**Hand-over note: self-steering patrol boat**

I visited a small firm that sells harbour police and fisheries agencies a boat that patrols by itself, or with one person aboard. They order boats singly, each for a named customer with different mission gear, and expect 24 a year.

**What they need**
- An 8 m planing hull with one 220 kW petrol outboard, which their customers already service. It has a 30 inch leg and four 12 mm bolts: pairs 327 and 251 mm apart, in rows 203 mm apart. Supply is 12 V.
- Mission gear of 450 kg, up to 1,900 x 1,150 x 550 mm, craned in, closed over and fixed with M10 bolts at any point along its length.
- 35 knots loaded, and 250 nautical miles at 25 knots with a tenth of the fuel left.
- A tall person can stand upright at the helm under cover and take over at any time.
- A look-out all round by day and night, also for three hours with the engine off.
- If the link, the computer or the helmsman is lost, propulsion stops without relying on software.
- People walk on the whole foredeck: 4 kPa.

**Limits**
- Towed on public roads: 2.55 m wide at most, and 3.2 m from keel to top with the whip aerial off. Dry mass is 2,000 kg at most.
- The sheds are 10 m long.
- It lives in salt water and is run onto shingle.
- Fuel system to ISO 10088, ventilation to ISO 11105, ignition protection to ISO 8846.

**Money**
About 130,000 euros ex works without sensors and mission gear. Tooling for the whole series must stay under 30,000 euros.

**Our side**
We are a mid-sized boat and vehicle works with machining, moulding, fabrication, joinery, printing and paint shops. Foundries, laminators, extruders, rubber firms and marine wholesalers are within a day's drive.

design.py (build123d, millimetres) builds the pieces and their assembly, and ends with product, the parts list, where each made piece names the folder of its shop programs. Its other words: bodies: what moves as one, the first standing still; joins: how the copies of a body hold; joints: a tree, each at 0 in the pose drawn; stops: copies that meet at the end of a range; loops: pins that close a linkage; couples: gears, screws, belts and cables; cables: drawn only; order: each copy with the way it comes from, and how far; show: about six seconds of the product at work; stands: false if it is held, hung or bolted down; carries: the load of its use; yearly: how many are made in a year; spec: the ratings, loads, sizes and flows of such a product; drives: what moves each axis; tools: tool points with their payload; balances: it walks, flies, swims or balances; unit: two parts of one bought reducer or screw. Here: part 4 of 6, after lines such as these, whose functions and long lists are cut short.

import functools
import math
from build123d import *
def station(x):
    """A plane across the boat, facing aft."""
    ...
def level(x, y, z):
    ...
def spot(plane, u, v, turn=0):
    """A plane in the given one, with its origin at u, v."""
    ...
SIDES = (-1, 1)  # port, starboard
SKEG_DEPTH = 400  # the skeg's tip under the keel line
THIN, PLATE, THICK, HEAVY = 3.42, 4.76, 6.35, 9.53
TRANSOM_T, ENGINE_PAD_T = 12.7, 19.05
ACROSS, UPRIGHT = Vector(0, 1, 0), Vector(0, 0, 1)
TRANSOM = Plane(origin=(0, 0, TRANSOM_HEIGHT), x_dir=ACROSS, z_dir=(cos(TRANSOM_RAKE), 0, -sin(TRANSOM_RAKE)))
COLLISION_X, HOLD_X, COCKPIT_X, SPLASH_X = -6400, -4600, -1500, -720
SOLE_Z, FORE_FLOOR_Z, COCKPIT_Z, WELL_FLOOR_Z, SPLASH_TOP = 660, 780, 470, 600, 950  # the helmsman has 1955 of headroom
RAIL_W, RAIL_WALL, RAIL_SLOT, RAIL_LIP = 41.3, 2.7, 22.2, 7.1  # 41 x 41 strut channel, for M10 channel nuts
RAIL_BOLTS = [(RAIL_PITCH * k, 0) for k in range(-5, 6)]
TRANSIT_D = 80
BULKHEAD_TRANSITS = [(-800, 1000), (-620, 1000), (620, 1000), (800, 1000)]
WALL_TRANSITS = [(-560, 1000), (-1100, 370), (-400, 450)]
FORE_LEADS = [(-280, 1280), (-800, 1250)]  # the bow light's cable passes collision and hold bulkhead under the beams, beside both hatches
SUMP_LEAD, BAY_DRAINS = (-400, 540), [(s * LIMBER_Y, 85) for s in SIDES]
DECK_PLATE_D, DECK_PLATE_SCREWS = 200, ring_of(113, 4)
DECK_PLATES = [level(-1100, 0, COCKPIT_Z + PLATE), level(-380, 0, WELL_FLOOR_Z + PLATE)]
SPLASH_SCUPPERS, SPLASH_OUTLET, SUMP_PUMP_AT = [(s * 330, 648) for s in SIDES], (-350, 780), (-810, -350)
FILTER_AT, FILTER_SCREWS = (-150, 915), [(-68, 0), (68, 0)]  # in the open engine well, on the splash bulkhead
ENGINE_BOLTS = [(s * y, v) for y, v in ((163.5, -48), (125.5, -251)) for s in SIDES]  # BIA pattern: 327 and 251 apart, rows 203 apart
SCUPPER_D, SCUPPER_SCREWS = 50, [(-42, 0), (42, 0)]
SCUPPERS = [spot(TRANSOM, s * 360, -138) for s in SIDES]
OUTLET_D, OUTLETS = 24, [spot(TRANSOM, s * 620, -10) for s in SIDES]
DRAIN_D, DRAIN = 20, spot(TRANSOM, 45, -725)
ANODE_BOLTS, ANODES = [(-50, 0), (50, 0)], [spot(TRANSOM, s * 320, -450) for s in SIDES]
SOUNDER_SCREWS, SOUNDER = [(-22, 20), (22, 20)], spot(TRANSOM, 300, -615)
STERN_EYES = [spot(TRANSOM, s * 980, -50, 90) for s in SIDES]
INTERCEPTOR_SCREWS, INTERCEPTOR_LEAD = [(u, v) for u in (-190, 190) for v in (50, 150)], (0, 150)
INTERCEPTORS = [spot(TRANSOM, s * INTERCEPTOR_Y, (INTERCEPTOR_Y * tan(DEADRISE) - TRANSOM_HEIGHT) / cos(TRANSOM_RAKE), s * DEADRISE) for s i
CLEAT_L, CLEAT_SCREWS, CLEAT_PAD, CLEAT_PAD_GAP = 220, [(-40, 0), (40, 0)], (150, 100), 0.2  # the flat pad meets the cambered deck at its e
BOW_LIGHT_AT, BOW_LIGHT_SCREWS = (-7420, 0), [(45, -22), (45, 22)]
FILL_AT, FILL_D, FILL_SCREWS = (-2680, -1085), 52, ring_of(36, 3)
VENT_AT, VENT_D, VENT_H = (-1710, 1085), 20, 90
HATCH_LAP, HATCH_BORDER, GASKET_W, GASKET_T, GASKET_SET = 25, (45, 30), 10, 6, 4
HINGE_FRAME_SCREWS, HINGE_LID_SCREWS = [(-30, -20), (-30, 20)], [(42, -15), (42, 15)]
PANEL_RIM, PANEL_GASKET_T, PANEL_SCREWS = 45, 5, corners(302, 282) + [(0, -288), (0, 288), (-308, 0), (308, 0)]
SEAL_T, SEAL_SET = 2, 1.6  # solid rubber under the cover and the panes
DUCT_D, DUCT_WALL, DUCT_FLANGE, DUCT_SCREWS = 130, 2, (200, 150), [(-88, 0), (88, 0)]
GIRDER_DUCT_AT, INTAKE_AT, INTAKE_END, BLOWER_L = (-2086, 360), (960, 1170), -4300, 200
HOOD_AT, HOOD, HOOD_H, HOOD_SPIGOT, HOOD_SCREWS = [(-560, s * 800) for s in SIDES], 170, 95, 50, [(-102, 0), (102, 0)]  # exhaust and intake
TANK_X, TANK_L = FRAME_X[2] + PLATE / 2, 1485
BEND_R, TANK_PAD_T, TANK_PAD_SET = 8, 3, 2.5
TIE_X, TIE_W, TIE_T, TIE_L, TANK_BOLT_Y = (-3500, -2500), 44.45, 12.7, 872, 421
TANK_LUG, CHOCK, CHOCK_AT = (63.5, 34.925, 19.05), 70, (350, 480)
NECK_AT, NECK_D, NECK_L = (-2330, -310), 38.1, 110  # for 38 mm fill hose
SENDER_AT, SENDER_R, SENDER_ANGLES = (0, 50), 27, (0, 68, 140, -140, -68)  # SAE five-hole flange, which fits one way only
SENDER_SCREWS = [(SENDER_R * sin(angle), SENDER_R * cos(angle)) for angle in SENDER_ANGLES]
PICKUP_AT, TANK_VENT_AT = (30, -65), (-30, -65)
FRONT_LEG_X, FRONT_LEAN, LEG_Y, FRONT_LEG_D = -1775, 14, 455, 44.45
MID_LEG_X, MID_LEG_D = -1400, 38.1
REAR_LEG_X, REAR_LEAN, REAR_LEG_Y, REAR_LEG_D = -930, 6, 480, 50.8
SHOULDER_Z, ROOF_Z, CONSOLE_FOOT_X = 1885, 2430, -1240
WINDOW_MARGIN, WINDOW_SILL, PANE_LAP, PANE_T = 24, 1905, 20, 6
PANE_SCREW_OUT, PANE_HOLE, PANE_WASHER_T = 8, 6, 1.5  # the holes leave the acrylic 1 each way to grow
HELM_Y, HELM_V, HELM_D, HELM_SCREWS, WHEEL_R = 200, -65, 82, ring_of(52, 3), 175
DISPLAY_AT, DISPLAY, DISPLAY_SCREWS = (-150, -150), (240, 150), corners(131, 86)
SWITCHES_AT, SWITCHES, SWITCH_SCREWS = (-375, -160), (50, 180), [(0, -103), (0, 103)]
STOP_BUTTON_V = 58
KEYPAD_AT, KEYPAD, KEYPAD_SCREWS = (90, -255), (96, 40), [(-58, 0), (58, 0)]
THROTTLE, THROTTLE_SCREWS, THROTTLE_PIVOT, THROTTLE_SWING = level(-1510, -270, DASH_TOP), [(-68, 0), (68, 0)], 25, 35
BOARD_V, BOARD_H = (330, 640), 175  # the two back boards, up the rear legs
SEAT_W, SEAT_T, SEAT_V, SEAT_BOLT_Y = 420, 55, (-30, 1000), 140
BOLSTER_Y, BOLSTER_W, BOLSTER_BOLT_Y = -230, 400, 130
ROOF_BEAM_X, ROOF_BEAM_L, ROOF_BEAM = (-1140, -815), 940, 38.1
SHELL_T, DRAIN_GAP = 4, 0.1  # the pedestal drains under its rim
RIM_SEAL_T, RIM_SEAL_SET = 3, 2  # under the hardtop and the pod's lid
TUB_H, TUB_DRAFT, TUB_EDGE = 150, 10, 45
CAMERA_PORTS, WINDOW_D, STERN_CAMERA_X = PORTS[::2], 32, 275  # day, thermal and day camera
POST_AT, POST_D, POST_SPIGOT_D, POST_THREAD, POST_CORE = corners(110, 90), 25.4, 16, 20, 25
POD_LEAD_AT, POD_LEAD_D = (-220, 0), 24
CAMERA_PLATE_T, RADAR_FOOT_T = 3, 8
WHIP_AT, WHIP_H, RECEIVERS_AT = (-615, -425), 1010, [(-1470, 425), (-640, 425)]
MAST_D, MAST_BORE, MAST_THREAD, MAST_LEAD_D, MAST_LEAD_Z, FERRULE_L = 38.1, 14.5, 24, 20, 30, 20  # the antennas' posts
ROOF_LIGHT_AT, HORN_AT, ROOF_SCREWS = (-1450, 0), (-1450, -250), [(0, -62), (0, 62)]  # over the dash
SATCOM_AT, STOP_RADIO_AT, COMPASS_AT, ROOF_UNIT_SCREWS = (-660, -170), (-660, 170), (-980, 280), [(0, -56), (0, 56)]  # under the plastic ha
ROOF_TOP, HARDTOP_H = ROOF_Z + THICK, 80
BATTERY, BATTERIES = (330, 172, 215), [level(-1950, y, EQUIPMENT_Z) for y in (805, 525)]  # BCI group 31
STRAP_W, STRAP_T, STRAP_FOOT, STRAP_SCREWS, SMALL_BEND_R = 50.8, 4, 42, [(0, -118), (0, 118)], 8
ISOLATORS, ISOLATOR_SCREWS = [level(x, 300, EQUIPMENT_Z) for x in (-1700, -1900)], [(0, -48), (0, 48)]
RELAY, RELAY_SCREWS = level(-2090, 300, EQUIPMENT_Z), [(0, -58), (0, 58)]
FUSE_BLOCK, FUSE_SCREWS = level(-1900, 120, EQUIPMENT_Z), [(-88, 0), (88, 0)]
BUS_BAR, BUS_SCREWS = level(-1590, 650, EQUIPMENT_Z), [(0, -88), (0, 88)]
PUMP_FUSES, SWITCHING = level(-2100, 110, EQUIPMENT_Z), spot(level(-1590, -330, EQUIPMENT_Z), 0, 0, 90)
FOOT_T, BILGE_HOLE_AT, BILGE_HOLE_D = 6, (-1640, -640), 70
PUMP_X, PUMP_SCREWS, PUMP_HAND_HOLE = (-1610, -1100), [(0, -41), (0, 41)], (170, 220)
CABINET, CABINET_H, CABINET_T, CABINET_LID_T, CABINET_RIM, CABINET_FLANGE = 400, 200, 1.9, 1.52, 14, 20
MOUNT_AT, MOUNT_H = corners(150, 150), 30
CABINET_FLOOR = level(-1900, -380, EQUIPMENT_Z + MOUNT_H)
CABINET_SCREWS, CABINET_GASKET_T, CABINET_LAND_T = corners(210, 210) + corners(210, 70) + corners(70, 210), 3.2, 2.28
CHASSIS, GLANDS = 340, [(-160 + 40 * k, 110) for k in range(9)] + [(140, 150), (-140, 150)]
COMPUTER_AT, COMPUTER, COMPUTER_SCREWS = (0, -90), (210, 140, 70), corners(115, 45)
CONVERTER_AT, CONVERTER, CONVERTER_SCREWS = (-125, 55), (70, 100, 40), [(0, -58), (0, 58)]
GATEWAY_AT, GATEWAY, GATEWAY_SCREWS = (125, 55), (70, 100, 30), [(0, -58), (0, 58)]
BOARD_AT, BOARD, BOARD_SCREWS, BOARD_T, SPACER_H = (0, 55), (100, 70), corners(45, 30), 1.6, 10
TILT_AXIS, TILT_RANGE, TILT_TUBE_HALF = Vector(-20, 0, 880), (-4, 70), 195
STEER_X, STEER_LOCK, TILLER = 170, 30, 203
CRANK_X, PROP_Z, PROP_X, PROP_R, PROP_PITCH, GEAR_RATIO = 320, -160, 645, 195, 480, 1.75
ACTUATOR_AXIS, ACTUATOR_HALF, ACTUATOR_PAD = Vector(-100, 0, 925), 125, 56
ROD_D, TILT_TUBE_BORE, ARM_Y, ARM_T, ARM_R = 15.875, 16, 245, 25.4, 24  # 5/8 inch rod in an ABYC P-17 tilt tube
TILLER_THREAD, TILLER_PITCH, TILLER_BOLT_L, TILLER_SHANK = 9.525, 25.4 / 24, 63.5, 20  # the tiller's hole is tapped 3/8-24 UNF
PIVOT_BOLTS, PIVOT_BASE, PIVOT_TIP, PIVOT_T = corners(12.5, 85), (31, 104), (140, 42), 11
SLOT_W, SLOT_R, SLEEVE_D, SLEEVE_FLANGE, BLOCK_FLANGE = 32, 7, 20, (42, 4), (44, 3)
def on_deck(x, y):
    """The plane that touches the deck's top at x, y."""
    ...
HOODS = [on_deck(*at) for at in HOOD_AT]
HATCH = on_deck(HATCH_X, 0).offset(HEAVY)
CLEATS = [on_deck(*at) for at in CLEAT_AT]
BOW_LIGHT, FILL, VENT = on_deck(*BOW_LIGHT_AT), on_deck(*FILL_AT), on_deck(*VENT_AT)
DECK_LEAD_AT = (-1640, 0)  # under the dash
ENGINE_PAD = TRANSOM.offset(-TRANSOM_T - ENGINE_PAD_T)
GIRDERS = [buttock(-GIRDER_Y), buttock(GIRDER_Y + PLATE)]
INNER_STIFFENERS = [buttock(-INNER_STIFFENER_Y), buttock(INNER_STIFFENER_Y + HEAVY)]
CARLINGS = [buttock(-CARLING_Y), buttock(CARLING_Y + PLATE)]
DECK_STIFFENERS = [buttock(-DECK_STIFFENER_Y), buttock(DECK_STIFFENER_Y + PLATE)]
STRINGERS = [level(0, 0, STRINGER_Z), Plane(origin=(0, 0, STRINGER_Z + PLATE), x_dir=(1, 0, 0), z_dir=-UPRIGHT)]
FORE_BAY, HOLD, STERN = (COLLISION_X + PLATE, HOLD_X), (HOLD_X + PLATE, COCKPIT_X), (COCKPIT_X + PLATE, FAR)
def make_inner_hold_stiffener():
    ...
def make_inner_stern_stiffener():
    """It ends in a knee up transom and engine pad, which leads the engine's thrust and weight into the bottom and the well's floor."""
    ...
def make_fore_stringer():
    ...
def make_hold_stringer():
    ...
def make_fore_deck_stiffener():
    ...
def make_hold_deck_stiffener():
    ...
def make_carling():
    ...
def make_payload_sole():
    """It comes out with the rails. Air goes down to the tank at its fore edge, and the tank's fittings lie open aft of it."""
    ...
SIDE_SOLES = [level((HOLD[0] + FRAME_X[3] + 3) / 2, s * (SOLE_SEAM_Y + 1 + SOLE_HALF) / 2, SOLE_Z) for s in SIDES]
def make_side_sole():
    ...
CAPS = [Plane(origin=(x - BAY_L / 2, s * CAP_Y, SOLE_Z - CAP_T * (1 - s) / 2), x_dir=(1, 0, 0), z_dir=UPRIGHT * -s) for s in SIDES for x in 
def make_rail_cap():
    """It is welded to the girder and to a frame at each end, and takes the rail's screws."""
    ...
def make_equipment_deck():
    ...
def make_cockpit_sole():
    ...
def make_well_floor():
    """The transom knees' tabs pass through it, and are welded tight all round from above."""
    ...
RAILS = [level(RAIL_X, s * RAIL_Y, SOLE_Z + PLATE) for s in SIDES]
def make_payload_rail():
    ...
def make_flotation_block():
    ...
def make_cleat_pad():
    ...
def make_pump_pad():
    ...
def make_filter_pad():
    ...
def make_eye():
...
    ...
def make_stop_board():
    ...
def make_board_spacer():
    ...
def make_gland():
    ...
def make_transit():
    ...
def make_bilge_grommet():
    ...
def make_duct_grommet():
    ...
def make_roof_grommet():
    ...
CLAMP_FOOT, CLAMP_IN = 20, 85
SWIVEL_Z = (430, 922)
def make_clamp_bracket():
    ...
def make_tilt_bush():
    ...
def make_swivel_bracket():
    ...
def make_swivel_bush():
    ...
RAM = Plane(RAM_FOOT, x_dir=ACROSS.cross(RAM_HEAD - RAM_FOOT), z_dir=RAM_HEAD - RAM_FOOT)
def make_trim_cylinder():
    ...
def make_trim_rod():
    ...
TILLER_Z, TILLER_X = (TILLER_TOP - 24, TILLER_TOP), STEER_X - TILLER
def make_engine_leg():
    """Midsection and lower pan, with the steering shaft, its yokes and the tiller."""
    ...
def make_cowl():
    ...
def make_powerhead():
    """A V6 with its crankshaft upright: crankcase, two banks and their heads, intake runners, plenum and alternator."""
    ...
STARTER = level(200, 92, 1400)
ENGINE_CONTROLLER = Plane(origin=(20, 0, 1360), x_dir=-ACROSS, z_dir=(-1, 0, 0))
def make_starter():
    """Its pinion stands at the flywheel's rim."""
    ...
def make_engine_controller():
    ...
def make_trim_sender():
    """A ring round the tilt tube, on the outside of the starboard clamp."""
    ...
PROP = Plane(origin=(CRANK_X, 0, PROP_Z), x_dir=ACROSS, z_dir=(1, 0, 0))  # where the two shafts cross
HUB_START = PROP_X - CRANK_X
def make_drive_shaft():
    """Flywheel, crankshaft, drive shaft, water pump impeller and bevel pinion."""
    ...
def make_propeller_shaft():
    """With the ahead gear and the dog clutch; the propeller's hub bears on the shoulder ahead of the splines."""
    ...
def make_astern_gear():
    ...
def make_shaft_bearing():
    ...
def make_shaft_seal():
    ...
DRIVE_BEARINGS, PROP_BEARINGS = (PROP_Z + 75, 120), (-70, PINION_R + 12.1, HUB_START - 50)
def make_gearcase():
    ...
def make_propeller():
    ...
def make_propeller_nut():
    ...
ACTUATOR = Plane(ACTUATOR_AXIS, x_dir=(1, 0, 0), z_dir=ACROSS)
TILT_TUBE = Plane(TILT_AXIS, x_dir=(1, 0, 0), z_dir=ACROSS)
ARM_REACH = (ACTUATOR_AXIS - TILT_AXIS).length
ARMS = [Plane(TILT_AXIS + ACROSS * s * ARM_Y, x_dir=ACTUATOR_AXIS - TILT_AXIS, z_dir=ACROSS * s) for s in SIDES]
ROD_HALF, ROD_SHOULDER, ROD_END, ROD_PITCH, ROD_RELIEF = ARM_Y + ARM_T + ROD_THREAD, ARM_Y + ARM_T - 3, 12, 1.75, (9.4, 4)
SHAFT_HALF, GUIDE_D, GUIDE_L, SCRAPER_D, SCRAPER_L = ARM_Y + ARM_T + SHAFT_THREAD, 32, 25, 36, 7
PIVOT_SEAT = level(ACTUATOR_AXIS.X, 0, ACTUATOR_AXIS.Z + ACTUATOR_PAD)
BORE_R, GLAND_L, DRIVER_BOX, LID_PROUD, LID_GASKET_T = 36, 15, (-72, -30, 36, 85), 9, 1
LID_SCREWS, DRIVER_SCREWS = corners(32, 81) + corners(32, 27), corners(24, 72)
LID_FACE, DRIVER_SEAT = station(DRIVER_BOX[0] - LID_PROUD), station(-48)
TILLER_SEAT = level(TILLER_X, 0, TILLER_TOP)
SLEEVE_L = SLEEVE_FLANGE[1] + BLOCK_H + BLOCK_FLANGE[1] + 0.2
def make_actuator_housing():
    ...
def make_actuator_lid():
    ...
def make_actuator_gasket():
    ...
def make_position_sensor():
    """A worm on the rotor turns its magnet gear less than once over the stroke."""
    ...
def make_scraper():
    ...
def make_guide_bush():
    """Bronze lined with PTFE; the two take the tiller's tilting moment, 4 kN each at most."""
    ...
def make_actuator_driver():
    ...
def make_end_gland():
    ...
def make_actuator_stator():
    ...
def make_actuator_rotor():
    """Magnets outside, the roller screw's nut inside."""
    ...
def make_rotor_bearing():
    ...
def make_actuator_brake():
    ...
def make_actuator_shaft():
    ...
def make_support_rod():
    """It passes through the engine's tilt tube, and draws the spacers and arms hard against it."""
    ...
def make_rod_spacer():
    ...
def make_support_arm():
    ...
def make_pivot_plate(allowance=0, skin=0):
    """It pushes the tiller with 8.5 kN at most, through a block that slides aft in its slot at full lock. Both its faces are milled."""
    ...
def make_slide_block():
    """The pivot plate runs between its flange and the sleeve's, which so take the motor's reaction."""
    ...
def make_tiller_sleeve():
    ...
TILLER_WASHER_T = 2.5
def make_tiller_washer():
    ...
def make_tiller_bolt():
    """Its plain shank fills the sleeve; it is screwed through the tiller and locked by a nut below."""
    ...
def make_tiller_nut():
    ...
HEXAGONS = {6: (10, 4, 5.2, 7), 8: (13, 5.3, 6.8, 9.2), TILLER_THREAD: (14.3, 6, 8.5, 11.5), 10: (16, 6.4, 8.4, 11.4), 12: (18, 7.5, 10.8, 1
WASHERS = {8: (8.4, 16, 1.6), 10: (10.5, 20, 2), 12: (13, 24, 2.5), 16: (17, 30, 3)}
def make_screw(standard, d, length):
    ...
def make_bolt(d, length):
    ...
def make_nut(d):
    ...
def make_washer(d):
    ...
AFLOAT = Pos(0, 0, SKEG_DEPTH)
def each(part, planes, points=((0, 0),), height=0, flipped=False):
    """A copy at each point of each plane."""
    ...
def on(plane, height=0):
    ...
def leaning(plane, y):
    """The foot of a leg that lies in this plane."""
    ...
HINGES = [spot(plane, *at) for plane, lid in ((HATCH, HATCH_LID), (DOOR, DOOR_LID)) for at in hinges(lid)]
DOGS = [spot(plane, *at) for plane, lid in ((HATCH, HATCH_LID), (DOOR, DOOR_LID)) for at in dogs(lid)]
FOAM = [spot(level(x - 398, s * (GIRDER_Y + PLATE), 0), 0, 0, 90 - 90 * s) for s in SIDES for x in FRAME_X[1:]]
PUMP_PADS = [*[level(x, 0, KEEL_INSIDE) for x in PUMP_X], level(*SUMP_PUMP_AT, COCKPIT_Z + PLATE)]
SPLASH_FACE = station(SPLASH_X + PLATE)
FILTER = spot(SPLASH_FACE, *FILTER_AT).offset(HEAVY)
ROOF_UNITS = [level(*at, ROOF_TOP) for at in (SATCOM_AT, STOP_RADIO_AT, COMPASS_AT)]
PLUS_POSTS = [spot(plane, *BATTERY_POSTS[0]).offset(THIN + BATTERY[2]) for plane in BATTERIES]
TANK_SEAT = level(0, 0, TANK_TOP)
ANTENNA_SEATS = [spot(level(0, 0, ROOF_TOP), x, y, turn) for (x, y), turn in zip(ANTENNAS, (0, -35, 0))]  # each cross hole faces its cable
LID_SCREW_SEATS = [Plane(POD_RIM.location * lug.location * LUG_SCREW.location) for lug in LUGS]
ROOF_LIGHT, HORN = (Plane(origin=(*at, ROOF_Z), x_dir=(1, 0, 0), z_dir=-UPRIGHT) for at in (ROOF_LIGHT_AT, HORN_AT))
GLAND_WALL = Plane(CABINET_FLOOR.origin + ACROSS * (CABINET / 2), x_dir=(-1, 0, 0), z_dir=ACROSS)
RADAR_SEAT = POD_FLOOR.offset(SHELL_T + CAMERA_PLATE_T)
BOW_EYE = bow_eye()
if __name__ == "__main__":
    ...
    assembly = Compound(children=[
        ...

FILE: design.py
        *each(make_inner_hold_stiffener(), INNER_STIFFENERS),  # Inner hold stiffener
        *each(make_inner_stern_stiffener(), INNER_STIFFENERS),  # Inner stern stiffener
        *each(make_fore_stringer(), STRINGERS),  # Fore stringer
        *each(make_hold_stringer(), STRINGERS),  # Hold stringer
        *each(make_fore_deck_stiffener(), DECK_STIFFENERS),  # Fore deck stiffener
        *each(make_hold_deck_stiffener(), DECK_STIFFENERS),  # Hold deck stiffener
        *each(make_carling(), CARLINGS),  # Carling
        *each(make_rail_cap(), CAPS),  # Rail cap
        on(level(0, 0, SOLE_Z)) * make_payload_sole(),  # Payload sole-1
        *each(make_side_sole(), SIDE_SOLES),  # Side sole
        on(level(0, 0, SOLE_Z)) * make_equipment_deck(),  # Equipment deck-1
        on(level(0, 0, COCKPIT_Z)) * make_cockpit_sole(),  # Cockpit sole-1
        on(level(0, 0, WELL_FLOOR_Z)) * make_well_floor(),  # Well floor-1

        *each(make_payload_rail(), RAILS),  # Payload rail
        *each(make_screw("ISO4762", 8, 20), RAILS, RAIL_BOLTS, RAIL_WALL),  # Rail screw
        *each(make_flotation_block(), FOAM),  # Flotation block
        on(BOW_EYE) * make_eye(),  # Eye-1
        *each(make_eye(), STERN_EYES),  # Eye

        AFLOAT * Pos(TANK_X, 0) * make_tank_shell(),  # Tank shell-1
        *each(make_tank_end(), [station(TANK_X - TANK_L / 2), station(TANK_X + TANK_L / 2 - THICK)]),  # Tank end
        *each(make_tank_baffle(), [station(x - PLATE / 2) for x in BAFFLE_X]),  # Tank baffle
        on(TANK_SEAT) * make_tank_top(),  # Tank top-1
        on(TANK_BOSS, -HEAVY) * make_tank_boss(),  # Tank boss-1
        on(spot(TANK_SEAT, *NECK_AT), PLATE) * make_filler_neck(),  # Filler neck-1
        *each(make_tank_bearer(), BEARERS),  # Tank bearer
        *each(make_tank_cushion(), CUSHIONS),  # Tank cushion
        *each(make_tank_chock(), CHOCKS),  # Tank chock
        *each(make_tank_lug(), TANK_LUGS, height=-TANK_LUG[2]),  # Tank lug
        *each(make_tank_tie(), TIES),  # Tank tie
        *each(make_tie_cushion(), TIES),  # Tie cushion
        *each(make_washer(10), [TANK_SEAT], TANK_BOLTS, PLATE + TANK_PAD_SET + TIE_T),  # Tank washer
        *each(make_bolt(10, 35), [TANK_SEAT], TANK_BOLTS, PLATE + TANK_PAD_SET + TIE_T + WASHERS[10][2]),  # Tank bolt
        on(spot(TANK_BOSS, *SENDER_AT)) * make_level_sender(),  # Level sender-1
        *each(make_screw("ISO4762", 5, 12), [spot(TANK_BOSS, *SENDER_AT)], SENDER_SCREWS, 3),  # Sender screw
        on(spot(TANK_BOSS, *PICKUP_AT)) * make_fuel_pickup(),  # Fuel pickup-1
        on(spot(TANK_BOSS, *TANK_VENT_AT)) * make_tank_vent(),  # Tank vent-1
        on(FILL) * make_deck_fill(),  # Deck fill-1
        *each(make_screw("TAPPING", 4.8, 13), [FILL], FILL_SCREWS, 3),  # Fill screw
        on(VENT) * make_deck_vent(),  # Deck vent-1

        *each(make_cleat_pad(), CLEATS, height=-PLATE - ENGINE_PAD_T - CLEAT_PAD_GAP),  # Cleat pad
        *each(make_cleat(), CLEATS),  # Cleat
        *each(make_screw("ISO4762", 10, 55), CLEATS, CLEAT_SCREWS, 34),  # Cleat screw
        on(BOW_LIGHT) * make_bow_light(),  # Bow light-1
        *each(make_screw("TAPPING", 4.8, 13), [BOW_LIGHT], BOW_LIGHT_SCREWS, 4),  # Bow light screw
        on(HATCH) * make_hatch_frame(),  # Hatch frame-1
        on(HATCH) * make_hatch_gasket(),  # Hatch gasket-1
        on(HATCH, GASKET_SET) * make_hatch_lid(),  # Hatch lid-1
        on(DOOR) * make_door_frame(),  # Door frame-1
        on(DOOR) * make_door_gasket(),  # Door gasket-1
        on(DOOR, GASKET_SET) * make_console_door(),  # Console door-1
        *each(make_hinge_base(), HINGES),  # Hinge base
        *each(make_hinge_leaf(), HINGES),  # Hinge leaf
        *each(make_screw("ISO7380", 6, 12), HINGES, HINGE_FRAME_SCREWS, LEAF_T),  # Hinge screw
        *each(make_screw("ISO7380", 6, 20), HINGES, HINGE_LID_SCREWS, LID_TOP + LEAF_T),  # Leaf screw
        *each(make_nut(6), HINGES, HINGE_LID_SCREWS, GASKET_SET, True),  # Leaf nut
        *each(make_dog_post(), DOGS),  # Dog post
        *each(make_dog(), DOGS),  # Dog
        *each(make_panel_frame(), PANEL_SEATS),  # Panel frame
        *each(make_panel_gasket(), PANEL_SEATS),  # Panel gasket
        *each(make_panel_land(), PANEL_SEATS),  # Panel land
        *each(make_access_panel(), PANEL_SEATS, height=THIN),  # Access panel
        *each(make_panel_knob(), PANEL_SEATS[:1], PANEL_SCREWS, THIN + PLATE),  # Panel knob
        *each(make_screw("ISO7380", 6, 16), PANEL_SEATS[1:], PANEL_SCREWS, THIN + PLATE),  # Panel screw
        on(ELBOW) * make_duct_elbow(),  # Duct elbow-1
        on(BLOWER) * make_blower(),  # Blower-1
        *each(make_screw("TAPPING", 4.8, 13), [ELBOW, BLOWER], DUCT_SCREWS, 4),  # Duct screw
        on(spot(station(COCKPIT_X), *INTAKE_AT)) * make_duct_grommet(),  # Duct grommet-1
        *each(make_vent_hood(), HOODS),  # Vent hood
        *each(make_screw("TAPPING", 4.8, 13), HOODS, HOOD_SCREWS, 4),  # Vent screw
        *each(make_deck_plate(), DECK_PLATES + WALL_PLATES),  # Deck plate
        *each(make_screw("TAPPING", 4.8, 13), DECK_PLATES + WALL_PLATES, DECK_PLATE_SCREWS, 4),  # Deck plate screw

        on(FRONT, -PLATE / 2) * make_console_front(),  # Console front-1
        *each(make_console_side(), CONSOLE_SIDES),  # Console side
        AFLOAT * make_dash(),  # Dash-1
        *each(make_front_leg(), [leaning(FRONT, s * LEG_Y) for s in SIDES]),  # Front leg
        *each(make_middle_leg(), [level(MID_LEG_X, s * LEG_Y, SHOULDER_Z) for s in SIDES]),  # Middle leg
        *each(make_rear_leg(), [leaning(BACK, s * REAR_LEG_Y) for s in SIDES]),  # Rear leg
        *each(make_grab_rail(), [level(GRAB_X, s * REAR_LEG_Y, ROOF_Z) for s in SIDES]),  # Grab rail
        *each(make_back_board(), BACK_BOARDS),  # Back board
        on(FRONT, PLATE / 2) * make_windscreen_seal(),  # Windscreen seal-1
        on(FRONT, PLATE / 2 + SEAL_SET) * make_windscreen(),  # Windscreen-1
        on(SIDE_GLAZING[0]) * make_side_seal(),  # Side seal-1
        on(SIDE_GLAZING[1], -SEAL_T) * make_side_seal(),  # Side seal-2
        on(SIDE_GLAZING[0], SEAL_SET) * make_side_pane(),  # Side pane-1
        on(SIDE_GLAZING[1], -SEAL_SET - PANE_T) * make_side_pane(),  # Side pane-2
        *[screw for plane, points in zip(GLAZED, PANE_SCREWS) for screw in each(make_pane_screw(), [plane], points, SEAL_SET + PANE_T)],  # Pane screw
        on(spot(BACK, -HELM_Y, 0), THICK / 2) * make_helm_seat(),  # Helm seat-1
        *each(make_bolster(), BACK_BOARDS, [(-BOLSTER_Y, 0)], THICK),  # Bolster
        *each(make_screw("ISO7380", 8, 20), BACK_BOARDS, [(u, 0) for u in SEAT_BOLTS + BOLSTER_BOLTS], 0, True),  # Seat screw
        on(HELM) * make_helm_unit(),  # Helm unit-1
        on(HELM) * make_wheel(),  # Wheel-1
        on(SCREEN) * make_display(),  # Display-1
        on(SWITCH_PANEL) * make_switch_panel(),  # Switch panel-1
        on(spot(SWITCH_PANEL, 0, STOP_BUTTON_V), 4) * make_stop_button(),  # Stop button-1
        on(KEYS) * make_keypad(),  # Keypad-1
        on(THROTTLE) * make_throttle_base(),  # Throttle base-1
        on(THROTTLE, THROTTLE_PIVOT) * make_throttle_lever(),  # Throttle lever-1
        *each(make_screw("TAPPING", 4.8, 13), [HELM], HELM_SCREWS, 4),  # Dash screw
        *each(make_screw("TAPPING", 4.8, 13), [SCREEN], DISPLAY_SCREWS, 4),  # Dash screw
        *each(make_screw("TAPPING", 4.8, 13), [SWITCH_PANEL], SWITCH_SCREWS, 4),  # Dash screw
        *each(make_screw("TAPPING", 4.8, 13), [THROTTLE], THROTTLE_SCREWS, 4),  # Throttle screw
        *each(make_screw("TAPPING", 4.8, 13), [KEYS], KEYPAD_SCREWS, 4),  # Keypad screw

        on(ROOF_SEAT) * make_roof_plate(),  # Roof plate-1
        *each(make_roof_beam(), [level(x, 0, ROOF_TOP + ROOF_BEAM / 2) for x in ROOF_BEAM_X]),  # Roof beam
        *each(make_antenna_post(), ANTENNA_SEATS),  # Antenna post
        on(ROOF_UNITS[0]) * make_satcom(),  # Satcom-1
        on(ROOF_UNITS[1]) * make_stop_radio(),  # Stop radio-1
        on(ROOF_UNITS[2]) * make_compass(),  # Compass-1
        *each(make_screw("ISO4762", 5, 12), ROOF_UNITS, ROOF_UNIT_SCREWS, FOOT_T),  # Roof unit screw
        on(ROOF_SEAT) * make_hardtop_seal(),  # Hardtop seal-1
        on(ROOF_SEAT, RIM_SEAL_SET) * make_hardtop(),  # Hardtop-1
        on(level(*POD_LEAD, ROOF_TOP + HARDTOP_H - SHELL_T)) * make_roof_grommet(),  # Roof grommet-1
        on(PEDESTAL_SEAT, DRAIN_GAP) * make_pedestal(),  # Pedestal-1
        *each(make_pod_tub(), [POD_FLOOR], height=TUB_H, flipped=True),  # Pod tub
        on(POD_FLOOR, TUB_H) * make_pod_seal(),  # Pod seal-1
        *[on(POD_RIM) * lug.location * make_pod_lug() for lug in LUGS],  # Pod lug
        on(POD_RIM) * make_pod_lid(),  # Pod lid-1
        *each(make_screw("TAPPING", 4.8, 16), LID_SCREW_SEATS),  # Pod lid screw
        *each(make_pod_pane(), [flank(s) for s in SIDES]),  # Pod pane
        *each(make_camera_window(), [windows(s)[1] for s in SIDES]),  # Thermal window
        *each(make_camera_window(), [seat for s in SIDES for seat in windows(s)[::2]]),  # Day window
        *each(make_pod_post(), [level(0, 0, ROOF_TOP)], POSTS),  # Pod post
        on(POD_FLOOR, SHELL_T) * make_camera_array(),  # Camera array-1
        on(spot(POD_FLOOR, STERN_CAMERA_X, 0), SHELL_T) * make_stern_camera(),  # Stern camera-1
        on(RADAR_SEAT) * make_radar_base(),  # Radar base-1
        on(RADAR_SEAT) * make_radar_spindle(),  # Radar spindle-1
        on(RADAR_SEAT) * make_radar_antenna(),  # Radar antenna-1
        *each(make_screw("ISO4762", 8, 25), [RADAR_SEAT], POST_AT, RADAR_FOOT_T),  # Radar screw
        *each(make_screw("ISO7380", 8, 20), [level(0, 0, ROOF_Z)], POSTS, 0, True),  # Pod screw
        on(ANTENNA_SEATS[0], HARDTOP_H) * make_whip(),  # Whip-1
        on(ANTENNA_SEATS[0], HARDTOP_H + WHIP_H - 20) * make_masthead_light(),  # Masthead light-1
        *each(make_receiver(), ANTENNA_SEATS[1:], height=HARDTOP_H),  # Receiver
        on(ROOF_LIGHT) * make_roof_light(),  # Roof light-1
        on(HORN) * make_horn(),  # Horn-1
        *each(make_screw("TAPPING", 4.8, 13), [ROOF_LIGHT, HORN], ROOF_SCREWS, 4),  # Roof screw

        *each(make_battery_tray(), BATTERIES),  # Battery tray
        *each(make_battery(), BATTERIES, height=THIN),  # Battery
        *each(make_battery_strap(), BATTERIES),  # Battery strap
        *[on(plane) * seat.location * make_battery_pad() for plane in BATTERIES for seat in BATTERY_PADS],  # Battery pad
        *each(make_screw("ISO4762", 8, 16), BATTERIES, STRAP_SCREWS, STRAP_T),  # Strap screw
        on(PLUS_POSTS[0]) * make_start_fuses(),  # Start fuses-1
        on(PLUS_POSTS[1]) * make_house_fuses(),  # House fuses-1
        *each(make_isolator(), ISOLATORS),  # Isolator
        on(RELAY) * make_charging_relay(),  # Charging relay-1
        on(FUSE_BLOCK) * make_fuse_block(),  # Fuse block-1
        on(BUS_BAR) * make_bus_bar(),  # Bus bar-1
        on(PUMP_FUSES) * make_pump_fuses(),  # Pump fuses-1
        on(SWITCHING) * make_switching_module(),  # Switching module-1
        *each(make_screw("ISO4762", 6, 16), ISOLATORS, ISOLATOR_SCREWS, FOOT_T),  # Equipment screw
        *each(make_screw("ISO4762", 6, 16), [RELAY], RELAY_SCREWS, FOOT_T),  # Equipment screw
        *each(make_screw("ISO4762", 6, 16), [FUSE_BLOCK], FUSE_SCREWS, FOOT_T),  # Equipment screw
        *each(make_screw("ISO4762", 6, 16), [BUS_BAR], BUS_SCREWS, FOOT_T),  # Equipment screw
        *each(make_screw("ISO4762", 6, 16), [PUMP_FUSES], ISOLATOR_SCREWS, FOOT_T),  # Equipment screw
        *each(make_screw("ISO4762", 6, 16), [SWITCHING], FUSE_SCREWS, FOOT_T),  # Equipment screw
        on(FILTER, -HEAVY) * make_filter_pad(),  # Filter pad-1
        on(FILTER) * make_fuel_filter(),  # Fuel filter-1
        *each(make_screw("ISO7380", 6, 14), [FILTER], FILTER_SCREWS, FOOT_T),  # Filter screw
        on(level(*BILGE_HOLE_AT, SOLE_Z)) * make_bilge_grommet(),  # Bilge grommet-1
        *each(make_pump_pad(), PUMP_PADS),  # Pump pad
        *each(make_bilge_pump(), PUMP_PADS, height=HEAVY),  # Bilge pump
        *each(make_screw("ISO4762", 6, 14), PUMP_PADS, PUMP_SCREWS, HEAVY + FOOT_T),  # Pump screw
        *each(make_bilge_outlet(), [station(HOLD[0])], BAY_DRAINS),  # Bay drain
        *each(make_transit(), [station(COCKPIT_X)], BULKHEAD_TRANSITS),  # Transit
        *each(make_transit(), GIRDERS, WALL_TRANSITS),  # Transit
        *each(make_transit(), [on_deck(*DECK_LEAD_AT)], height=-PLATE),  # Transit
        *each(make_gland(), [station(COLLISION_X)], FORE_LEADS[:1], flipped=True),  # Bulkhead gland
        *each(make_gland(), [station(HOLD_X)], FORE_LEADS[1:], PLATE),  # Bulkhead gland
        *each(make_gland(), [station(COCKPIT_X)], [SUMP_LEAD], PLATE),  # Bulkhead gland
        *each(make_shock_mount(), [CABINET_FLOOR], MOUNT_AT, -MOUNT_H),  # Shock mount
        on(CABINET_FLOOR) * make_cabinet_body(),  # Cabinet body-1
        on(GLAND_WALL, -CABINET) * make_cabinet_back(),  # Cabinet back-1
        on(GLAND_WALL, -PLATE) * make_gland_plate(),  # Gland plate-1
        on(CABINET_FLOOR, WALL_H) * make_cabinet_rim(),  # Cabinet rim-1
        on(CABINET_FLOOR, CABINET_H) * make_cabinet_gasket(),  # Cabinet gasket-1
        on(CABINET_FLOOR, CABINET_H) * make_cabinet_land(),  # Cabinet land-1
        on(CABINET_FLOOR, CABINET_H + CABINET_LAND_T) * make_cabinet_lid(),  # Cabinet lid-1
        *each(make_screw("ISO7380", 5, 10), [CABINET_FLOOR], CABINET_SCREWS, CABINET_H + CABINET_LAND_T + CABINET_LID_T),  # Cabinet screw
        *each(make_gland(), [GLAND_WALL], GLANDS),  # Gland
        on(CHASSIS_TOP, -HEAVY) * make_chassis_plate(),  # Chassis plate-1
        *each(make_screw("ISO4762", 8, 20), [CHASSIS_TOP], MOUNT_AT),  # Mount screw
        on(spot(CHASSIS_TOP, *COMPUTER_AT)) * make_computer(),  # Computer-1
        on(spot(CHASSIS_TOP, *CONVERTER_AT)) * make_converter(),  # Converter-1
        on(spot(CHASSIS_TOP, *GATEWAY_AT)) * make_gateway(),  # Gateway-1
        *each(make_screw("ISO4762", 4, 14), [CHASSIS_TOP], MODULE_SCREWS, FOOT_T),  # Module screw
        *each(make_board_spacer(), [CHASSIS_TOP], SPACERS),  # Board spacer
        on(spot(CHASSIS_TOP, *BOARD_AT), SPACER_H) * make_stop_board(),  # Stop board-1
        *each(make_screw("ISO4762", 3, 6), [CHASSIS_TOP], SPACERS, SPACER_H + BOARD_T),  # Board screw

        *each(make_scupper(), SCUPPERS),  # Scupper
        *each(make_scupper(), [SPLASH_FACE], SPLASH_SCUPPERS),  # Scupper
        *each(make_screw("ISO7380", 6, 12), [spot(SPLASH_FACE, *at) for at in SPLASH_SCUPPERS], SCUPPER_SCREWS, FOOT_T),  # Scupper screw
        *each(make_screw("ISO4762", 6, 16), SCUPPERS, SCUPPER_SCREWS, FOOT_T),  # Transom screw
        *each(make_screw("ISO4762", 6, 16), [SOUNDER], SOUNDER_SCREWS, FOOT_T),  # Transom screw
        on(SOUNDER) * make_depth_sounder(),  # Depth sounder-1
        *each(make_bilge_outlet(), [*OUTLETS, spot(SPLASH_FACE, *SPLASH_OUTLET)]),  # Bilge outlet
        on(DRAIN) * make_drain_plug(),  # Drain plug-1
        *each(make_anode(), ANODES),  # Anode
        *each(make_screw("ISO4762", 8, 16), ANODES, ANODE_BOLTS, FOOT_T),  # Anode screw
        *each(make_interceptor_housing(), INTERCEPTORS),  # Interceptor housing
        *each(make_interceptor_carriage(), INTERCEPTORS),  # Interceptor carriage
        *each(make_interceptor_blade(), INTERCEPTORS),  # Interceptor blade
        *each(make_screw("ISO4762", 8, 40), INTERCEPTORS, INTERCEPTOR_SCREWS, 28),  # Interceptor screw

        AFLOAT * make_clamp_bracket(),  # Clamp bracket-1
        *[on(TILT_TUBE, z) * make_tilt_bush() for z in (5 - TILT_TUBE_HALF, CLAMP_IN)],  # Tilt bush
        AFLOAT * make_swivel_bracket(),  # Swivel bracket-1
        on(level(STEER_X, 0, SWIVEL_Z[1])) * make_swivel_bush(),  # Swivel bush-1
        *each(make_swivel_bush(), [level(STEER_X, 0, SWIVEL_Z[0])], flipped=True),  # Swivel bush
        on(RAM) * make_trim_cylinder(),  # Trim cylinder-1
        on(RAM) * make_trim_rod(),  # Trim rod-1
        AFLOAT * make_engine_leg(),  # Engine leg-1
        AFLOAT * make_cowl(),  # Cowl-1
        AFLOAT * make_powerhead(),  # Powerhead-1
        on(STARTER) * make_starter(),  # Starter-1
        on(ENGINE_CONTROLLER) * make_engine_controller(),  # Engine controller-1
        on(TILT_TUBE) * make_trim_sender(),  # Trim sender-1
        AFLOAT * make_gearcase(),  # Gearcase-1
        on(level(CRANK_X, 0, 0)) * make_drive_shaft(),  # Drive shaft-1
        on(PROP) * make_propeller_shaft(),  # Propeller shaft-1
        on(PROP) * make_astern_gear(),  # Astern gear-1
        *[on(level(CRANK_X, 0, z)) * make_shaft_bearing() for z in DRIVE_BEARINGS],  # Shaft bearing
        *[on(PROP, z) * make_shaft_bearing() for z in PROP_BEARINGS],  # Shaft bearing
        on(level(CRANK_X, 0, 150)) * make_shaft_seal(),  # Shaft seal-1
        on(PROP, HUB_START - 20) * make_shaft_seal(),  # Shaft seal-2
        on(PROP, HUB_START) * make_propeller(),  # Propeller-1
        on(PROP, HUB_START + 150) * make_propeller_nut(),  # Propeller nut-1
        *each(make_washer(12), [ENGINE_PAD], ENGINE_BOLTS, 0, True),  # Engine washer
        *each(make_washer(12), [TRANSOM], ENGINE_BOLTS, CLAMP_FOOT),  # Engine washer
        *each(make_bolt(12, 80), [ENGINE_PAD], ENGINE_BOLTS, -WASHERS[12][2], True),  # Engine bolt
        *each(make_nut(12), [TRANSOM], ENGINE_BOLTS, CLAMP_FOOT + WASHERS[12][2]),  # Engine nut

        on(TILT_TUBE) * make_support_rod(),  # Support rod-1
        *[on(TILT_TUBE, z) * make_rod_spacer() for z in (-ARM_Y, TILT_TUBE_HALF)],  # Rod spacer
        *each(make_support_arm(), ARMS),  # Support arm
        *each(make_washer(ROD_END), ARMS, height=ARM_T),  # Rod washer
        *each(make_nut(ROD_END), ARMS, height=ARM_T + WASHERS[ROD_END][2]),  # Rod nut
        *each(make_washer(16), ARMS, [(ARM_REACH, 0)], ARM_T),  # Arm washer
        *each(make_nut(16), ARMS, [(ARM_REACH, 0)], ARM_T + WASHERS[16][2]),  # Arm nut
        on(ACTUATOR) * make_actuator_shaft(),  # Actuator shaft-1
        on(ACTUATOR) * make_actuator_housing(),  # Actuator housing-1

        on(ACTUATOR) * make_actuator_lid(),  # Actuator lid-1
        on(ACTUATOR) * make_actuator_gasket(),  # Actuator gasket-1
        on(ACTUATOR) * make_position_sensor(),  # Position sensor-1
        on(ACTUATOR) * make_actuator_driver(),  # Actuator driver-1
        on(ACTUATOR) * make_actuator_stator(),  # Actuator stator-1
        on(ACTUATOR) * make_actuator_rotor(),  # Actuator rotor-1
        on(ACTUATOR) * make_actuator_brake(),  # Actuator brake-1
        *each(make_screw("ISO4762", 3, 16), [Plane(ACTUATOR.location * LID_FACE.location)], LID_SCREWS, 0, True),  # Actuator lid screw
        *each(make_screw("ISO4762", 3, 8), [Plane(ACTUATOR.location * DRIVER_SEAT.location)], DRIVER_SCREWS, -2, True),  # Driver screw
        *[on(ACTUATOR) * Rot(turn, 0, 0) * make_rotor_bearing() for turn in (0, 180)],  # Rotor bearing
        *[on(ACTUATOR) * Rot(turn, 0, 0) * Pos(0, 0, ACTUATOR_HALF) * make_end_gland() for turn in (0, 180)],  # End gland
        *[on(ACTUATOR) * Rot(turn, 0, 0) * Pos(0, 0, ACTUATOR_HALF) * make_scraper() for turn in (0, 180)],  # Scraper
        *[on(ACTUATOR) * Rot(turn, 0, 0) * Pos(0, 0, ACTUATOR_HALF) * make_guide_bush() for turn in (0, 180)],  # Guide bush
        on(PIVOT_SEAT) * make_pivot_plate(),  # Pivot plate-1
        *each(make_bolt(10, 25), [PIVOT_SEAT], PIVOT_BOLTS, PIVOT_T),  # Pivot bolt
        on(TILLER_SEAT) * make_tiller_sleeve(),  # Tiller sleeve-1
        on(TILLER_SEAT, SLEEVE_FLANGE[1] + 0.05) * make_slide_block(),  # Slide block-1
        on(TILLER_SEAT, SLEEVE_L) * make_tiller_washer(),  # Tiller washer-1
        on(TILLER_SEAT, SLEEVE_L + TILLER_WASHER_T) * make_tiller_bolt(),  # Tiller bolt-1
        on(level(TILLER_X, 0, TILLER_Z[0])) * Rot(180, 0, 0) * make_tiller_nut(),  # Tiller nut-1
    ])


# ================================================================ The product

MARINE, SECTION, STAINLESS = "aluminium 5052-H32", "aluminium 6061-T6", "stainless steel 316"
GREY, DARK, WHITE, BARE = "#69727a paint", "#2b2e33 paint", "#e6eaf0 plastic", "aluminium"
BLACK, STEEL, ENGINE_GREY = "black plastic", "stainless steel", "#383b47 paint"
OUTBOARD = "outboard motor, V6 220 kW, 30 inch leg, 1.75:1 bevel gearbox, 12 V hydraulic trim cylinder, 70 A alternator"
STEERING = "electric steering actuator 12 V 60 A peak, roller screw 2.54 mm lead, brake, position sensor, CAN"
RADAR = "solid-state radar 12 V 25 W, with its scanner motor, 48 rpm"
INTERCEPTOR = "interceptor 450 mm with servo motor 12 V 60 W, self-locking screw, PTFE guides, CAN"
HANDS = ("Port", "Starboard")


def made(material, finish, *names, **more):
    return {name: {"folder": name.lower().replace(" ", "_"), "material": material, "finish": finish, **more} for name in names}


def bought(name, finish, grams, material="PA6-GF30", *threads):
    return {"bought": name, "finish": finish, "material": material, "grams": grams, **({"threads": list(threads)} if threads else {})}


def standard(name, *uses):
    return {use: {"bought": name, "finish": STEEL, "material": STAINLESS} for use in uses}


def thread(male, d, pitch, start, end):
    return {"male": male, "d": d, "pitch": pitch, "from": list(start), "to": list(end)}


def stud(d, pitch, length):
    return thread(True, d, pitch, (0, 0, 0), (0, 0, -length))


def many(name, last, first=1):
    return [f"{name}-{k}" for k in range(first, last + 1)]


def copy(name):
    return name if name[-1].isdigit() else f"{name}-1"


def copies(*names):
    return [copy(name) for name in names]


def joined(how, piece, *others):
    return [[copy(piece), copy(other), how] for other in others]


def point(where):
    """A point of the hull's frame, with the boat standing on its skeg."""
    return [round(v, 3) for v in Vector(where) + Vector(0, 0, SKEG_DEPTH)]


def way(direction):
    return [round(v, 6) for v in Vector(direction).normalized()]


def put(names, direction=UPRIGHT, travel=300):
    return {"put": [name if name[0] == "@" else copy(name) for name in ([names] if isinstance(names, str) else names)], "from": way(direction), "travel": travel}


def in_turn(names, direction=UPRIGHT, travel=300):
    return [put(name, direction, travel) for name in names]


def along(names, *moves):
    return {"put": put(names)["put"], "path": [[round(v, 3) for v in Vector(move)] for move in moves]}


def through_door(names, plane):
    """In over the splash bulkhead and through the cockpit's doorway, across the hold, and down."""
    return along(names, (0, 0, 320), (0, -plane.origin.Y, 0), (3200, 0, 0))


def through_well(name, bolt, back):
    """Down through the well's deck plate, and aft to an engine bolt's hole."""
    at = ENGINE_PAD.from_local_coords((*bolt, -back))
    return along(name, TRANSOM.z_dir * -back, (DECK_PLATES[1].origin.X - at.X, -at.Y, 0), (0, 0, 3200))


def through_bay(names, rise, aft=0, across=0):
    """Down through the open payload bay, along the hold, and down."""
    return along(names, *[move for move in ((0, 0, rise), (aft, across, 0), (0, 0, 1200)) if any(move)])


def into_cockpit(names, plane, out, rise):
    """In over the splash bulkhead, down, and against this plane."""
    return along(names, plane.z_dir * out, (0, 0, rise), (2400, 0, 0))


def joint(name, kind, base, body, where, axis, limits=None, **more):
    return {"name": name, "type": kind, "on": base, "moves": body, "at": point(where), "axis": way(axis), **({"range": list(limits)} if limits else {}), **more}


PIECES = {
    **made(MARINE, GREY, "Keel bar", "Forefoot bar", "Stem bar", *[f"{hand} {plate}" for hand in HANDS for plate in ("bottom fore", "bottom aft", "chine fore", "chine aft", "side fore", "side middle", "side aft", "strake flat", "strake edge", "quarter deck")],
           "Bow deck", "Fore deck", "Middle deck", "After deck", "Transom", "Engine pad", "Cockpit bulkhead", "Splash bulkhead", "Cockpit wall", "Cockpit sole", "Well floor", "Hatch lid", "Door frame", "Console door",
           "Panel frame", "Panel land", "Access panel", "Payload cover", "Filter pad", "Console front", "Console side", "Dash", "Roof plate", "Eye"),
    **made(MARINE, BARE, "Collision bulkhead", "Hold bulkhead", "Wing frame", *[f"{place} {member}" for place in ("Bow", "Hold", "Cradle", "After") for member in ("frame", "beam")], "Fore girder", "Hold girder",
           "Hold stiffener", "Stern stiffener", "Outer fore stiffener", "Peak stiffener", *[f"Inner {bay} stiffener" for bay in ("fore", "hold", "stern")], "Fore stringer", "Hold stringer", "Fore deck stiffener", "Hold deck stiffener", "Payload sole", "Equipment deck", "Tank shell", "Tank end", "Tank baffle", "Tank top", "Tank boss",
           "Carling", "Cover ledge", "Cover rib", "Side sole", "Cleat pad", "Pump pad", "Battery tray", "Battery strap", "Chassis plate"),
    **made(MARINE, "#b4bbbf paint", "Hatch frame"),
    **made(MARINE, DARK, "Back board"),
    **made(SECTION, GREY, "Front leg", "Middle leg", "Rear leg"),
    **made("aluminium 6061-T4", DARK, "Grab rail"),
    **made(SECTION, BARE, "Payload rail", "Rail cap", "Filler neck", "Tank bearer", "Tank tie", "Tank lug", "Roof beam", "Antenna post", "Pod post"),
    **made(SECTION, "black anodised aluminium", "Support arm"),
    **made(STAINLESS, STEEL, "Support rod", "Rod spacer", "Pivot plate", "Tiller sleeve", "Cabinet body", "Cabinet back", "Gland plate", "Cabinet rim", "Cabinet land", "Cabinet lid"),
    **made("phosphor bronze", "bronze", "Slide block"),
    **made("foam", "black rubber", "Hatch gasket", "Door gasket", "Panel gasket", "Cabinet gasket", "Hardtop seal", "Battery pad"),  # soft closed-cell EPDM sponge
    **made("foam", "#c9ced4 rubber", "Pod seal"),
    **made("rubber EPDM", "black rubber", "Windscreen seal", "Side seal"),
    **made("rubber NBR", "black rubber", "Tank cushion", "Tie cushion"),
    **made("acrylic", "clear", "Windscreen", "Side pane"),
    **made("acrylic", "#14181f plastic", "Pod pane"),
    **made("ASA", "#7d868f plastic", "Hardtop"),
    **made("ASA", "#343b46 plastic", "Pedestal"),
    **made("ASA", WHITE, "Pod tub", "Pod lid", "Pod lug"),
    **made("FR4", "green", "Stop board"),
    **{f"{hand} rub rail": bought("rub rail, EPDM D-profile 50 x 26 with a stainless strip in its foot, 7.6 m off the roll", "#737c83 rubber", 5500, "rubber EPDM") for hand in HANDS},
    "Flotation block": bought("closed-cell flotation foam, 32 kg/m3", "#e3d9a8 foam", 2400, "foam"),
    "Cover gasket": bought("EPDM gasket tape 50 x 2, self-adhesive, 7.1 m off the roll", "black rubber", 800, "rubber EPDM"),
    "Tank chock": bought("NBR buffer block 70 x 70 x 56", "black rubber", 330, "rubber NBR"),
    "Level sender": bought("fuel level sender 240-33 ohm, SAE five-hole flange with gasket and sealing washers, 420 mm", STEEL, 350, STAINLESS),
    "Fuel pickup": bought("fuel pickup with anti-siphon valve and tail for 10 mm hose", BARE, 120, SECTION, stud(16, 1.5, 10)),
    "Tank vent": bought("tank vent tail for 16 mm hose", BARE, 40, SECTION, stud(16, 1.5, 10)),
    "Deck fill": bought("deck fill with cap, for 38 mm hose", STEEL, 420, STAINLESS),
    "Deck vent": bought("raised fuel vent with float valve and flame screen, for 16 mm hose", DARK, 220, SECTION, stud(VENT_D, 1.5, 12)),
    "Cleat": bought("mooring cleat 220 mm", "chrome", 520, STAINLESS),
    "Bow light": bought("bi-colour LED bow light 12 V 2 W", "chrome", 220, STAINLESS),
    "Hinge base": bought("torque hinge with 100 degree stop, 6 N m", GREY, 70, STAINLESS),
    "Hinge leaf": bought("torque hinge with 100 degree stop, 6 N m", GREY, 70, STAINLESS),
    "Dog post": bought("hatch dog with friction collar", STEEL, 35, STAINLESS, stud(8, 1.25, 8)),
    "Dog": bought("hatch dog with friction collar", BLACK, 25),
    "Deck plate": bought("screw-in deck plate 200 mm, with O-ring", "#69727a plastic", 450, "ASA"),
    "Panel knob": bought("star knob 25 mm with stainless stud M6 x 16", BLACK, 10, "PA6-GF30", stud(6, 1, 16)),
    "Pane screw": bought("button head screw M4 x 16 with captive sealing washer", STEEL, 3, STAINLESS, stud(4, 0.7, 16 - PANE_WASHER_T)),
    "Helm seat": bought("high-back standing bolster seat, vinyl on foam", "#1d1f23 plastic", 9000, "PVC", *[thread(False, 8, 1.25, (s * SEAT_BOLT_Y, v, 0), (s * SEAT_BOLT_Y, v, 20)) for s in SIDES for v in BOARD_V]),
    "Bolster": bought("bolster pad 400 x 175, vinyl on foam", "#2a2c31 plastic", 900, "PVC", *[thread(False, 8, 1.25, (s * BOLSTER_BOLT_Y, 0, 0), (s * BOLSTER_BOLT_Y, 0, 20)) for s in SIDES]),
    "Helm unit": bought("electronic helm 12 V, CAN, friction brake, with 350 mm wheel", BLACK, 1900),
    "Wheel": bought("electronic helm 12 V, CAN, friction brake, with 350 mm wheel", STEEL, 1600, STAINLESS),
    "Display": bought("marine display 10 inch, 12 V 18 W, CAN", BLACK, 1800),
    "Switch panel": bought("helm panel with stop button, lanyard switch and mode key, 12 V 5 A", BLACK, 380),
    "Stop button": bought("helm panel with stop button, lanyard switch and mode key, 12 V 5 A", "#c0281e plastic", 30),
    "Keypad": bought("keypad 12 V 1 W, four keys, CAN", BLACK, 120),
    "Throttle base": bought("electronic throttle and shift 12 V, CAN, friction brake, neutral interlock", BLACK, 1100),
    "Throttle lever": bought("electronic throttle and shift 12 V, CAN, friction brake, neutral interlock", BLACK, 300),
    "Camera array": bought("day and thermal camera array 12 V 20 W, Ethernet", BLACK, 3200, SECTION),
    "Stern camera": bought("day and thermal camera 12 V 5 W, Ethernet", BLACK, 550, SECTION),
    "Thermal window": bought("germanium window 32 x 3, coated for 8 to 14 um", "blackened steel", 13, "glass"),
    "Day window": bought("optical glass window 32 x 3", "clear", 6, "glass"),
    "Satcom": bought("satellite data terminal with its antenna, 12 V 7 W, Ethernet", WHITE, 450, "ASA"),
    "Stop radio": bought("fail-safe radio stop receiver 12 V 2 W, with its antenna; its contact opens on the order or on loss of the link", "#d9a400 plastic", 350),
    "Compass": bought("inertial unit with rate gyros and compass 12 V 1 W, CAN", BLACK, 160, SECTION),
    "Radar base": bought(RADAR, "#3c4148 plastic", 3600),
    "Radar spindle": bought(RADAR, BARE, 170, SECTION),
    "Radar antenna": bought(RADAR, WHITE, 1130, "ASA"),
    "Whip": bought("whip antenna 1 m with all-round light 12 V 2 W", "#7b7f80 plastic", 520, "PA6-GF30", stud(16, 1.5, FERRULE_L)),
    "Masthead light": bought("whip antenna 1 m with all-round light 12 V 2 W", BLACK, 90),
    "Receiver": bought("satellite positioning antenna 5 V 0.2 W", "#a9b0b8 plastic", 240, "ASA", stud(16, 1.5, FERRULE_L)),
    "Roof light": bought("LED roof light 12 V 3 W", WHITE, 90, "PC"),
    "Horn": bought("marine horn 12 V 3 A", BLACK, 200),
    "Battery": bought("AGM battery 12 V 100 Ah, group 31, with terminal covers", BLACK, 31000, "PP"),
    "Start fuses": bought("battery post clamp with terminal fuses 300 A and 125 A, ignition-protected, with covers", "#c0281e plastic", 220),
    "House fuses": bought("battery post clamp with terminal fuses 125 A, 125 A and 30 A, ignition-protected, with covers", "#c0281e plastic", 300),
    "Pump fuses": bought("fuse box 12 V 30 A, four ways and return bar, ignition-protected", BLACK, 200),
    "Switching module": bought("switching module 12 V 20 A, CAN, six fused outputs, key input and sender input 0-300 ohm, ignition-protected", BLACK, 450),
    "Isolator": bought("remote battery isolator 12 V 500 A, ignition-protected, with stud covers", "#c0281e plastic", 750),
    "Charging relay": bought("charging relay 12 V 120 A, closes at 13.2 V, ignition-protected, with stud covers", BLACK, 570),
    "Fuse block": bought("fuse block 12 V 100 A, sixteen ways, return bar and CAN junction, with 80 A drive contactor, ignition-protected", BLACK, 700),
    "Bus bar": bought("bus bar 600 A, four studs", BLACK, 600),
    "Fuel filter": bought("fuel filter and water separator 340 L/h, with shut-off valve", "#e6eaf0 paint", 1400, SECTION),
    "Bilge pump": bought("bilge pump 12 V 45 W with float switch, ignition-protected", "#c0281e plastic", 650, "ABS"),
    "Blower": bought("in-line bilge blower fan 12 V 70 W, 550 m3/h, ignition-protected, for 130 mm duct", BLACK, 1300),
    "Duct elbow": bought("flanged elbow for 130 mm duct", BLACK, 240),
    "Vent hood": bought("hooded vent with spigot for 130 mm duct", "#69727a plastic", 620, "ASA"),
    **{name: bought(f"cable grommet for a hole of {d} mm", "black rubber", grams, "rubber NBR") for name, d, grams in (("Transit", TRANSIT_D, 25), ("Bilge grommet", BILGE_HOLE_D, 28), ("Duct grommet", DUCT_D + 10, 45), ("Roof grommet", POD_LEAD_D, 5))},
    "Shock mount": bought("bobbin mount 40 x 30, M8 male and female", "black rubber", 70, "steel DC01", stud(8, 1.25, 9), thread(False, 8, 1.25, (0, 0, MOUNT_H), (0, 0, MOUNT_H - 12))),
    **{name: {"bought": "GLAND M16", "finish": BLACK} for name in ("Gland", "Bulkhead gland")},
    "Computer": bought("fanless industrial computer 12 V 45 W, with its radio modem", "black anodised aluminium", 2300, SECTION),
    "Converter": bought("isolated DC converter 9-18 V to 12 V 150 W", BARE, 450, SECTION),
    "Gateway": bought("CAN gateway 12 V 3 W, three ports", "#2f5d9a plastic", 200),
    "Board spacer": bought("hexagon spacer M3 x 10, male and female", "brass", 2, "brass C360", stud(3, 0.5, 6), thread(False, 3, 0.5, (0, 0, SPACER_H), (0, 0, SPACER_H - 7))),
    "Scupper": bought("flap scupper 50 mm", BLACK, 110),
    "Depth sounder": bought("transom depth sounder 12 V 2 W, CAN", BLACK, 380),
    **{name: bought("skin fitting with non-return valve, for 19 mm hose", BLACK, 40, "PA6-GF30", stud(OUTLET_D, 1.5, 24)) for name in ("Bilge outlet", "Bay drain")},
    "Drain plug": bought("drain plug M20 with seal", BARE, 25, SECTION, stud(DRAIN_D, 1.5, 12)),
    "Anode": bought("bolt-on hull anode 1 kg", "zinc", 1000, "zinc"),
    "Interceptor housing": bought(INTERCEPTOR, BLACK, 3900),
    "Interceptor carriage": bought(INTERCEPTOR, "bronze", 70, "phosphor bronze"),
    "Interceptor blade": bought(INTERCEPTOR, "#8d949b plastic", 490),
    **{name: bought(OUTBOARD, finish, grams, material) for name, finish, grams, material in (
        ("Clamp bracket", ENGINE_GREY, 17000, "aluminium A356"), ("Swivel bracket", ENGINE_GREY, 16000, "aluminium A356"), ("Tilt bush", "bronze", 350, "phosphor bronze"), ("Swivel bush", "bronze", 450, "phosphor bronze"),
        ("Trim cylinder", STEEL, 8500, STAINLESS), ("Trim rod", "chrome", 4000, STAINLESS), ("Cowl", ENGINE_GREY, 14000, "PA6-GF30"),
        ("Starter", "black paint", 3200, "steel C45"), ("Engine controller", BLACK, 1200, "aluminium A356"), ("Trim sender", BLACK, 15, "PA6-GF30"),
        ("Powerhead", "#4a4d52 paint", 114000, "aluminium A356"), ("Gearcase", ENGINE_GREY, 24000, "aluminium A356"), ("Drive shaft", "steel", 30000, "alloy steel 42CrMo4"),
        ("Astern gear", "steel", 1100, "case-hardening steel 16MnCr5"), ("Shaft bearing", "steel", 230, "bearing steel 100Cr6"), ("Shaft seal", "black rubber", 30, "rubber NBR"))},
    "Engine leg": bought(OUTBOARD, ENGINE_GREY, 52000, "aluminium A356", thread(False, TILLER_THREAD, TILLER_PITCH, *[(TILLER_X, 0, z) for z in TILLER_Z[::-1]])),
    "Propeller shaft": bought(OUTBOARD, STEEL, 4200, STAINLESS, thread(True, 18, 1.5, (0, 0, HUB_START + 150), (0, 0, HUB_START + 185))),
    "Propeller": bought("right-hand three-blade propeller 15 x 19 inch, splined cushion hub", STEEL, 6200, STAINLESS),
    "Propeller nut": bought("propeller lock nut M18 x 1.5 with thrust washer", "brass", 130, "brass CW617N", thread(False, 18, 1.5, (0, 0, 0), (0, 0, 24))),
    "Actuator shaft": bought(STEERING, "chrome", 2550, STAINLESS, *[thread(True, 16, 2, (0, 0, s * (ARM_Y + ARM_T - 2)), (0, 0, s * SHAFT_HALF)) for s in SIDES]),
    "Actuator housing": bought(STEERING, DARK, 1600, "aluminium A356", *[thread(False, 10, 1.5, (u, -ACTUATOR_PAD, v), (u, 18 - ACTUATOR_PAD, v)) for u, v in PIVOT_BOLTS],
                               *[thread(False, 3, 0.5, (x, u, v), (x + 9, u, v)) for x, screws in ((DRIVER_BOX[0], LID_SCREWS), (DRIVER_SEAT.origin.X, DRIVER_SCREWS)) for u, v in screws]),
    **{name: bought(STEERING, finish, grams, material) for name, finish, grams, material in (
        ("Actuator lid", DARK, 200, "aluminium A356"), ("Actuator driver", "green plastic", 90, "FR4"), ("Actuator stator", "copper", 950, "electrical steel M270-35A"), ("Actuator rotor", "steel", 1100, "steel C45"),
        ("Actuator brake", "blackened steel", 330, "steel C45"), ("Rotor bearing", "steel", 280, "bearing steel 100Cr6"), ("End gland", BARE, 160, SECTION),
        ("Actuator gasket", "black rubber", 3, "rubber NBR"), ("Scraper", "black rubber", 4, "rubber NBR"), ("Guide bush", "bronze", 40, "phosphor bronze"), ("Position sensor", BLACK, 60, "PA6-GF30"))},
    **standard("ISO4762 M8x20", "Rail screw", "Mount screw"), **standard("ISO4762 M8x16", "Strap screw", "Anode screw"), **standard("ISO4762 M8x25", "Radar screw"), **standard("ISO4762 M8x40", "Interceptor screw"),
    **standard("ISO4762 M10x55", "Cleat screw"), **standard("ISO4762 M6x16", "Equipment screw", "Transom screw"), **standard("ISO4762 M6x14", "Pump screw"), **standard("ISO4762 M5x12", "Sender screw", "Roof unit screw"), **standard("ISO4762 M4x14", "Module screw"),
    **standard("ISO4762 M3x6", "Board screw"), **standard("ISO4762 M3x8", "Driver screw"), **standard("ISO4762 M3x16", "Actuator lid screw"),
    **standard("ISO7380 M6x12", "Hinge screw", "Scupper screw"), **standard("ISO7380 M6x14", "Filter screw"), **standard("ISO7380 M6x16", "Panel screw", "Cover screw"), **standard("ISO7380 M6x20", "Leaf screw"), **standard("ISO7380 M8x20", "Seat screw", "Pod screw"),
    **standard("ISO7380 M5x10", "Cabinet screw"), **standard("TAPPING 4.8x13", "Fill screw", "Bow light screw", "Deck plate screw", "Dash screw", "Throttle screw", "Keypad screw", "Roof screw", "Rub rail screw", "Duct screw", "Vent screw"),
    **standard("TAPPING 4.8x16", "Pod lid screw"), **standard("ISO4017 M10x35", "Tank bolt"),
    "Tiller bolt": bought("high-strength stainless hexagon bolt 3/8-24 UNF x 2 1/2, with plain shank", STEEL, 42, STAINLESS, thread(True, TILLER_THREAD, TILLER_PITCH, (0, 0, -TILLER_SHANK), (0, 0, -TILLER_BOLT_L))),
    "Tiller nut": bought("nylon-insert lock nut 3/8-24 UNF", STEEL, 8, STAINLESS, thread(False, TILLER_THREAD, TILLER_PITCH, (0, 0, 0), (0, 0, HEXAGONS[TILLER_THREAD][3]))),
    "Tiller washer": bought("large washer ISO 7093, 10.5 x 30 x 2.5", STEEL, 12, STAINLESS),
    **standard("ISO4017 M10x25", "Pivot bolt"), **standard("ISO4017 M12x80", "Engine bolt"), **standard("ISO7040 M6", "Leaf nut"), **standard("ISO7040 M12", "Engine nut", "Rod nut"),
    **standard("ISO7040 M16", "Arm nut"), **standard("ISO7089 M10", "Tank washer"), **standard("ISO7089 M12", "Engine washer", "Rod washer"), **standard("ISO7089 M16", "Arm washer"),
}
PIECES["Support rod"]["threads"] = [thread(True, ROD_END, ROD_PITCH, (0, 0, s * (ROD_SHOULDER + ROD_RELIEF[1])), (0, 0, s * ROD_HALF)) for s in SIDES]

STEERED = copies("Engine leg", "Cowl", "Powerhead", "Starter", "Engine controller", "Gearcase") + many("Shaft bearing", 5) + many("Shaft seal", 2)
ENGINE = STEERED + copies("Clamp bracket", "Trim sender", "Swivel bracket", "Trim cylinder", "Trim rod", "Drive shaft", "Propeller shaft", "Astern gear") + many("Tilt bush", 2) + many("Swivel bush", 2)
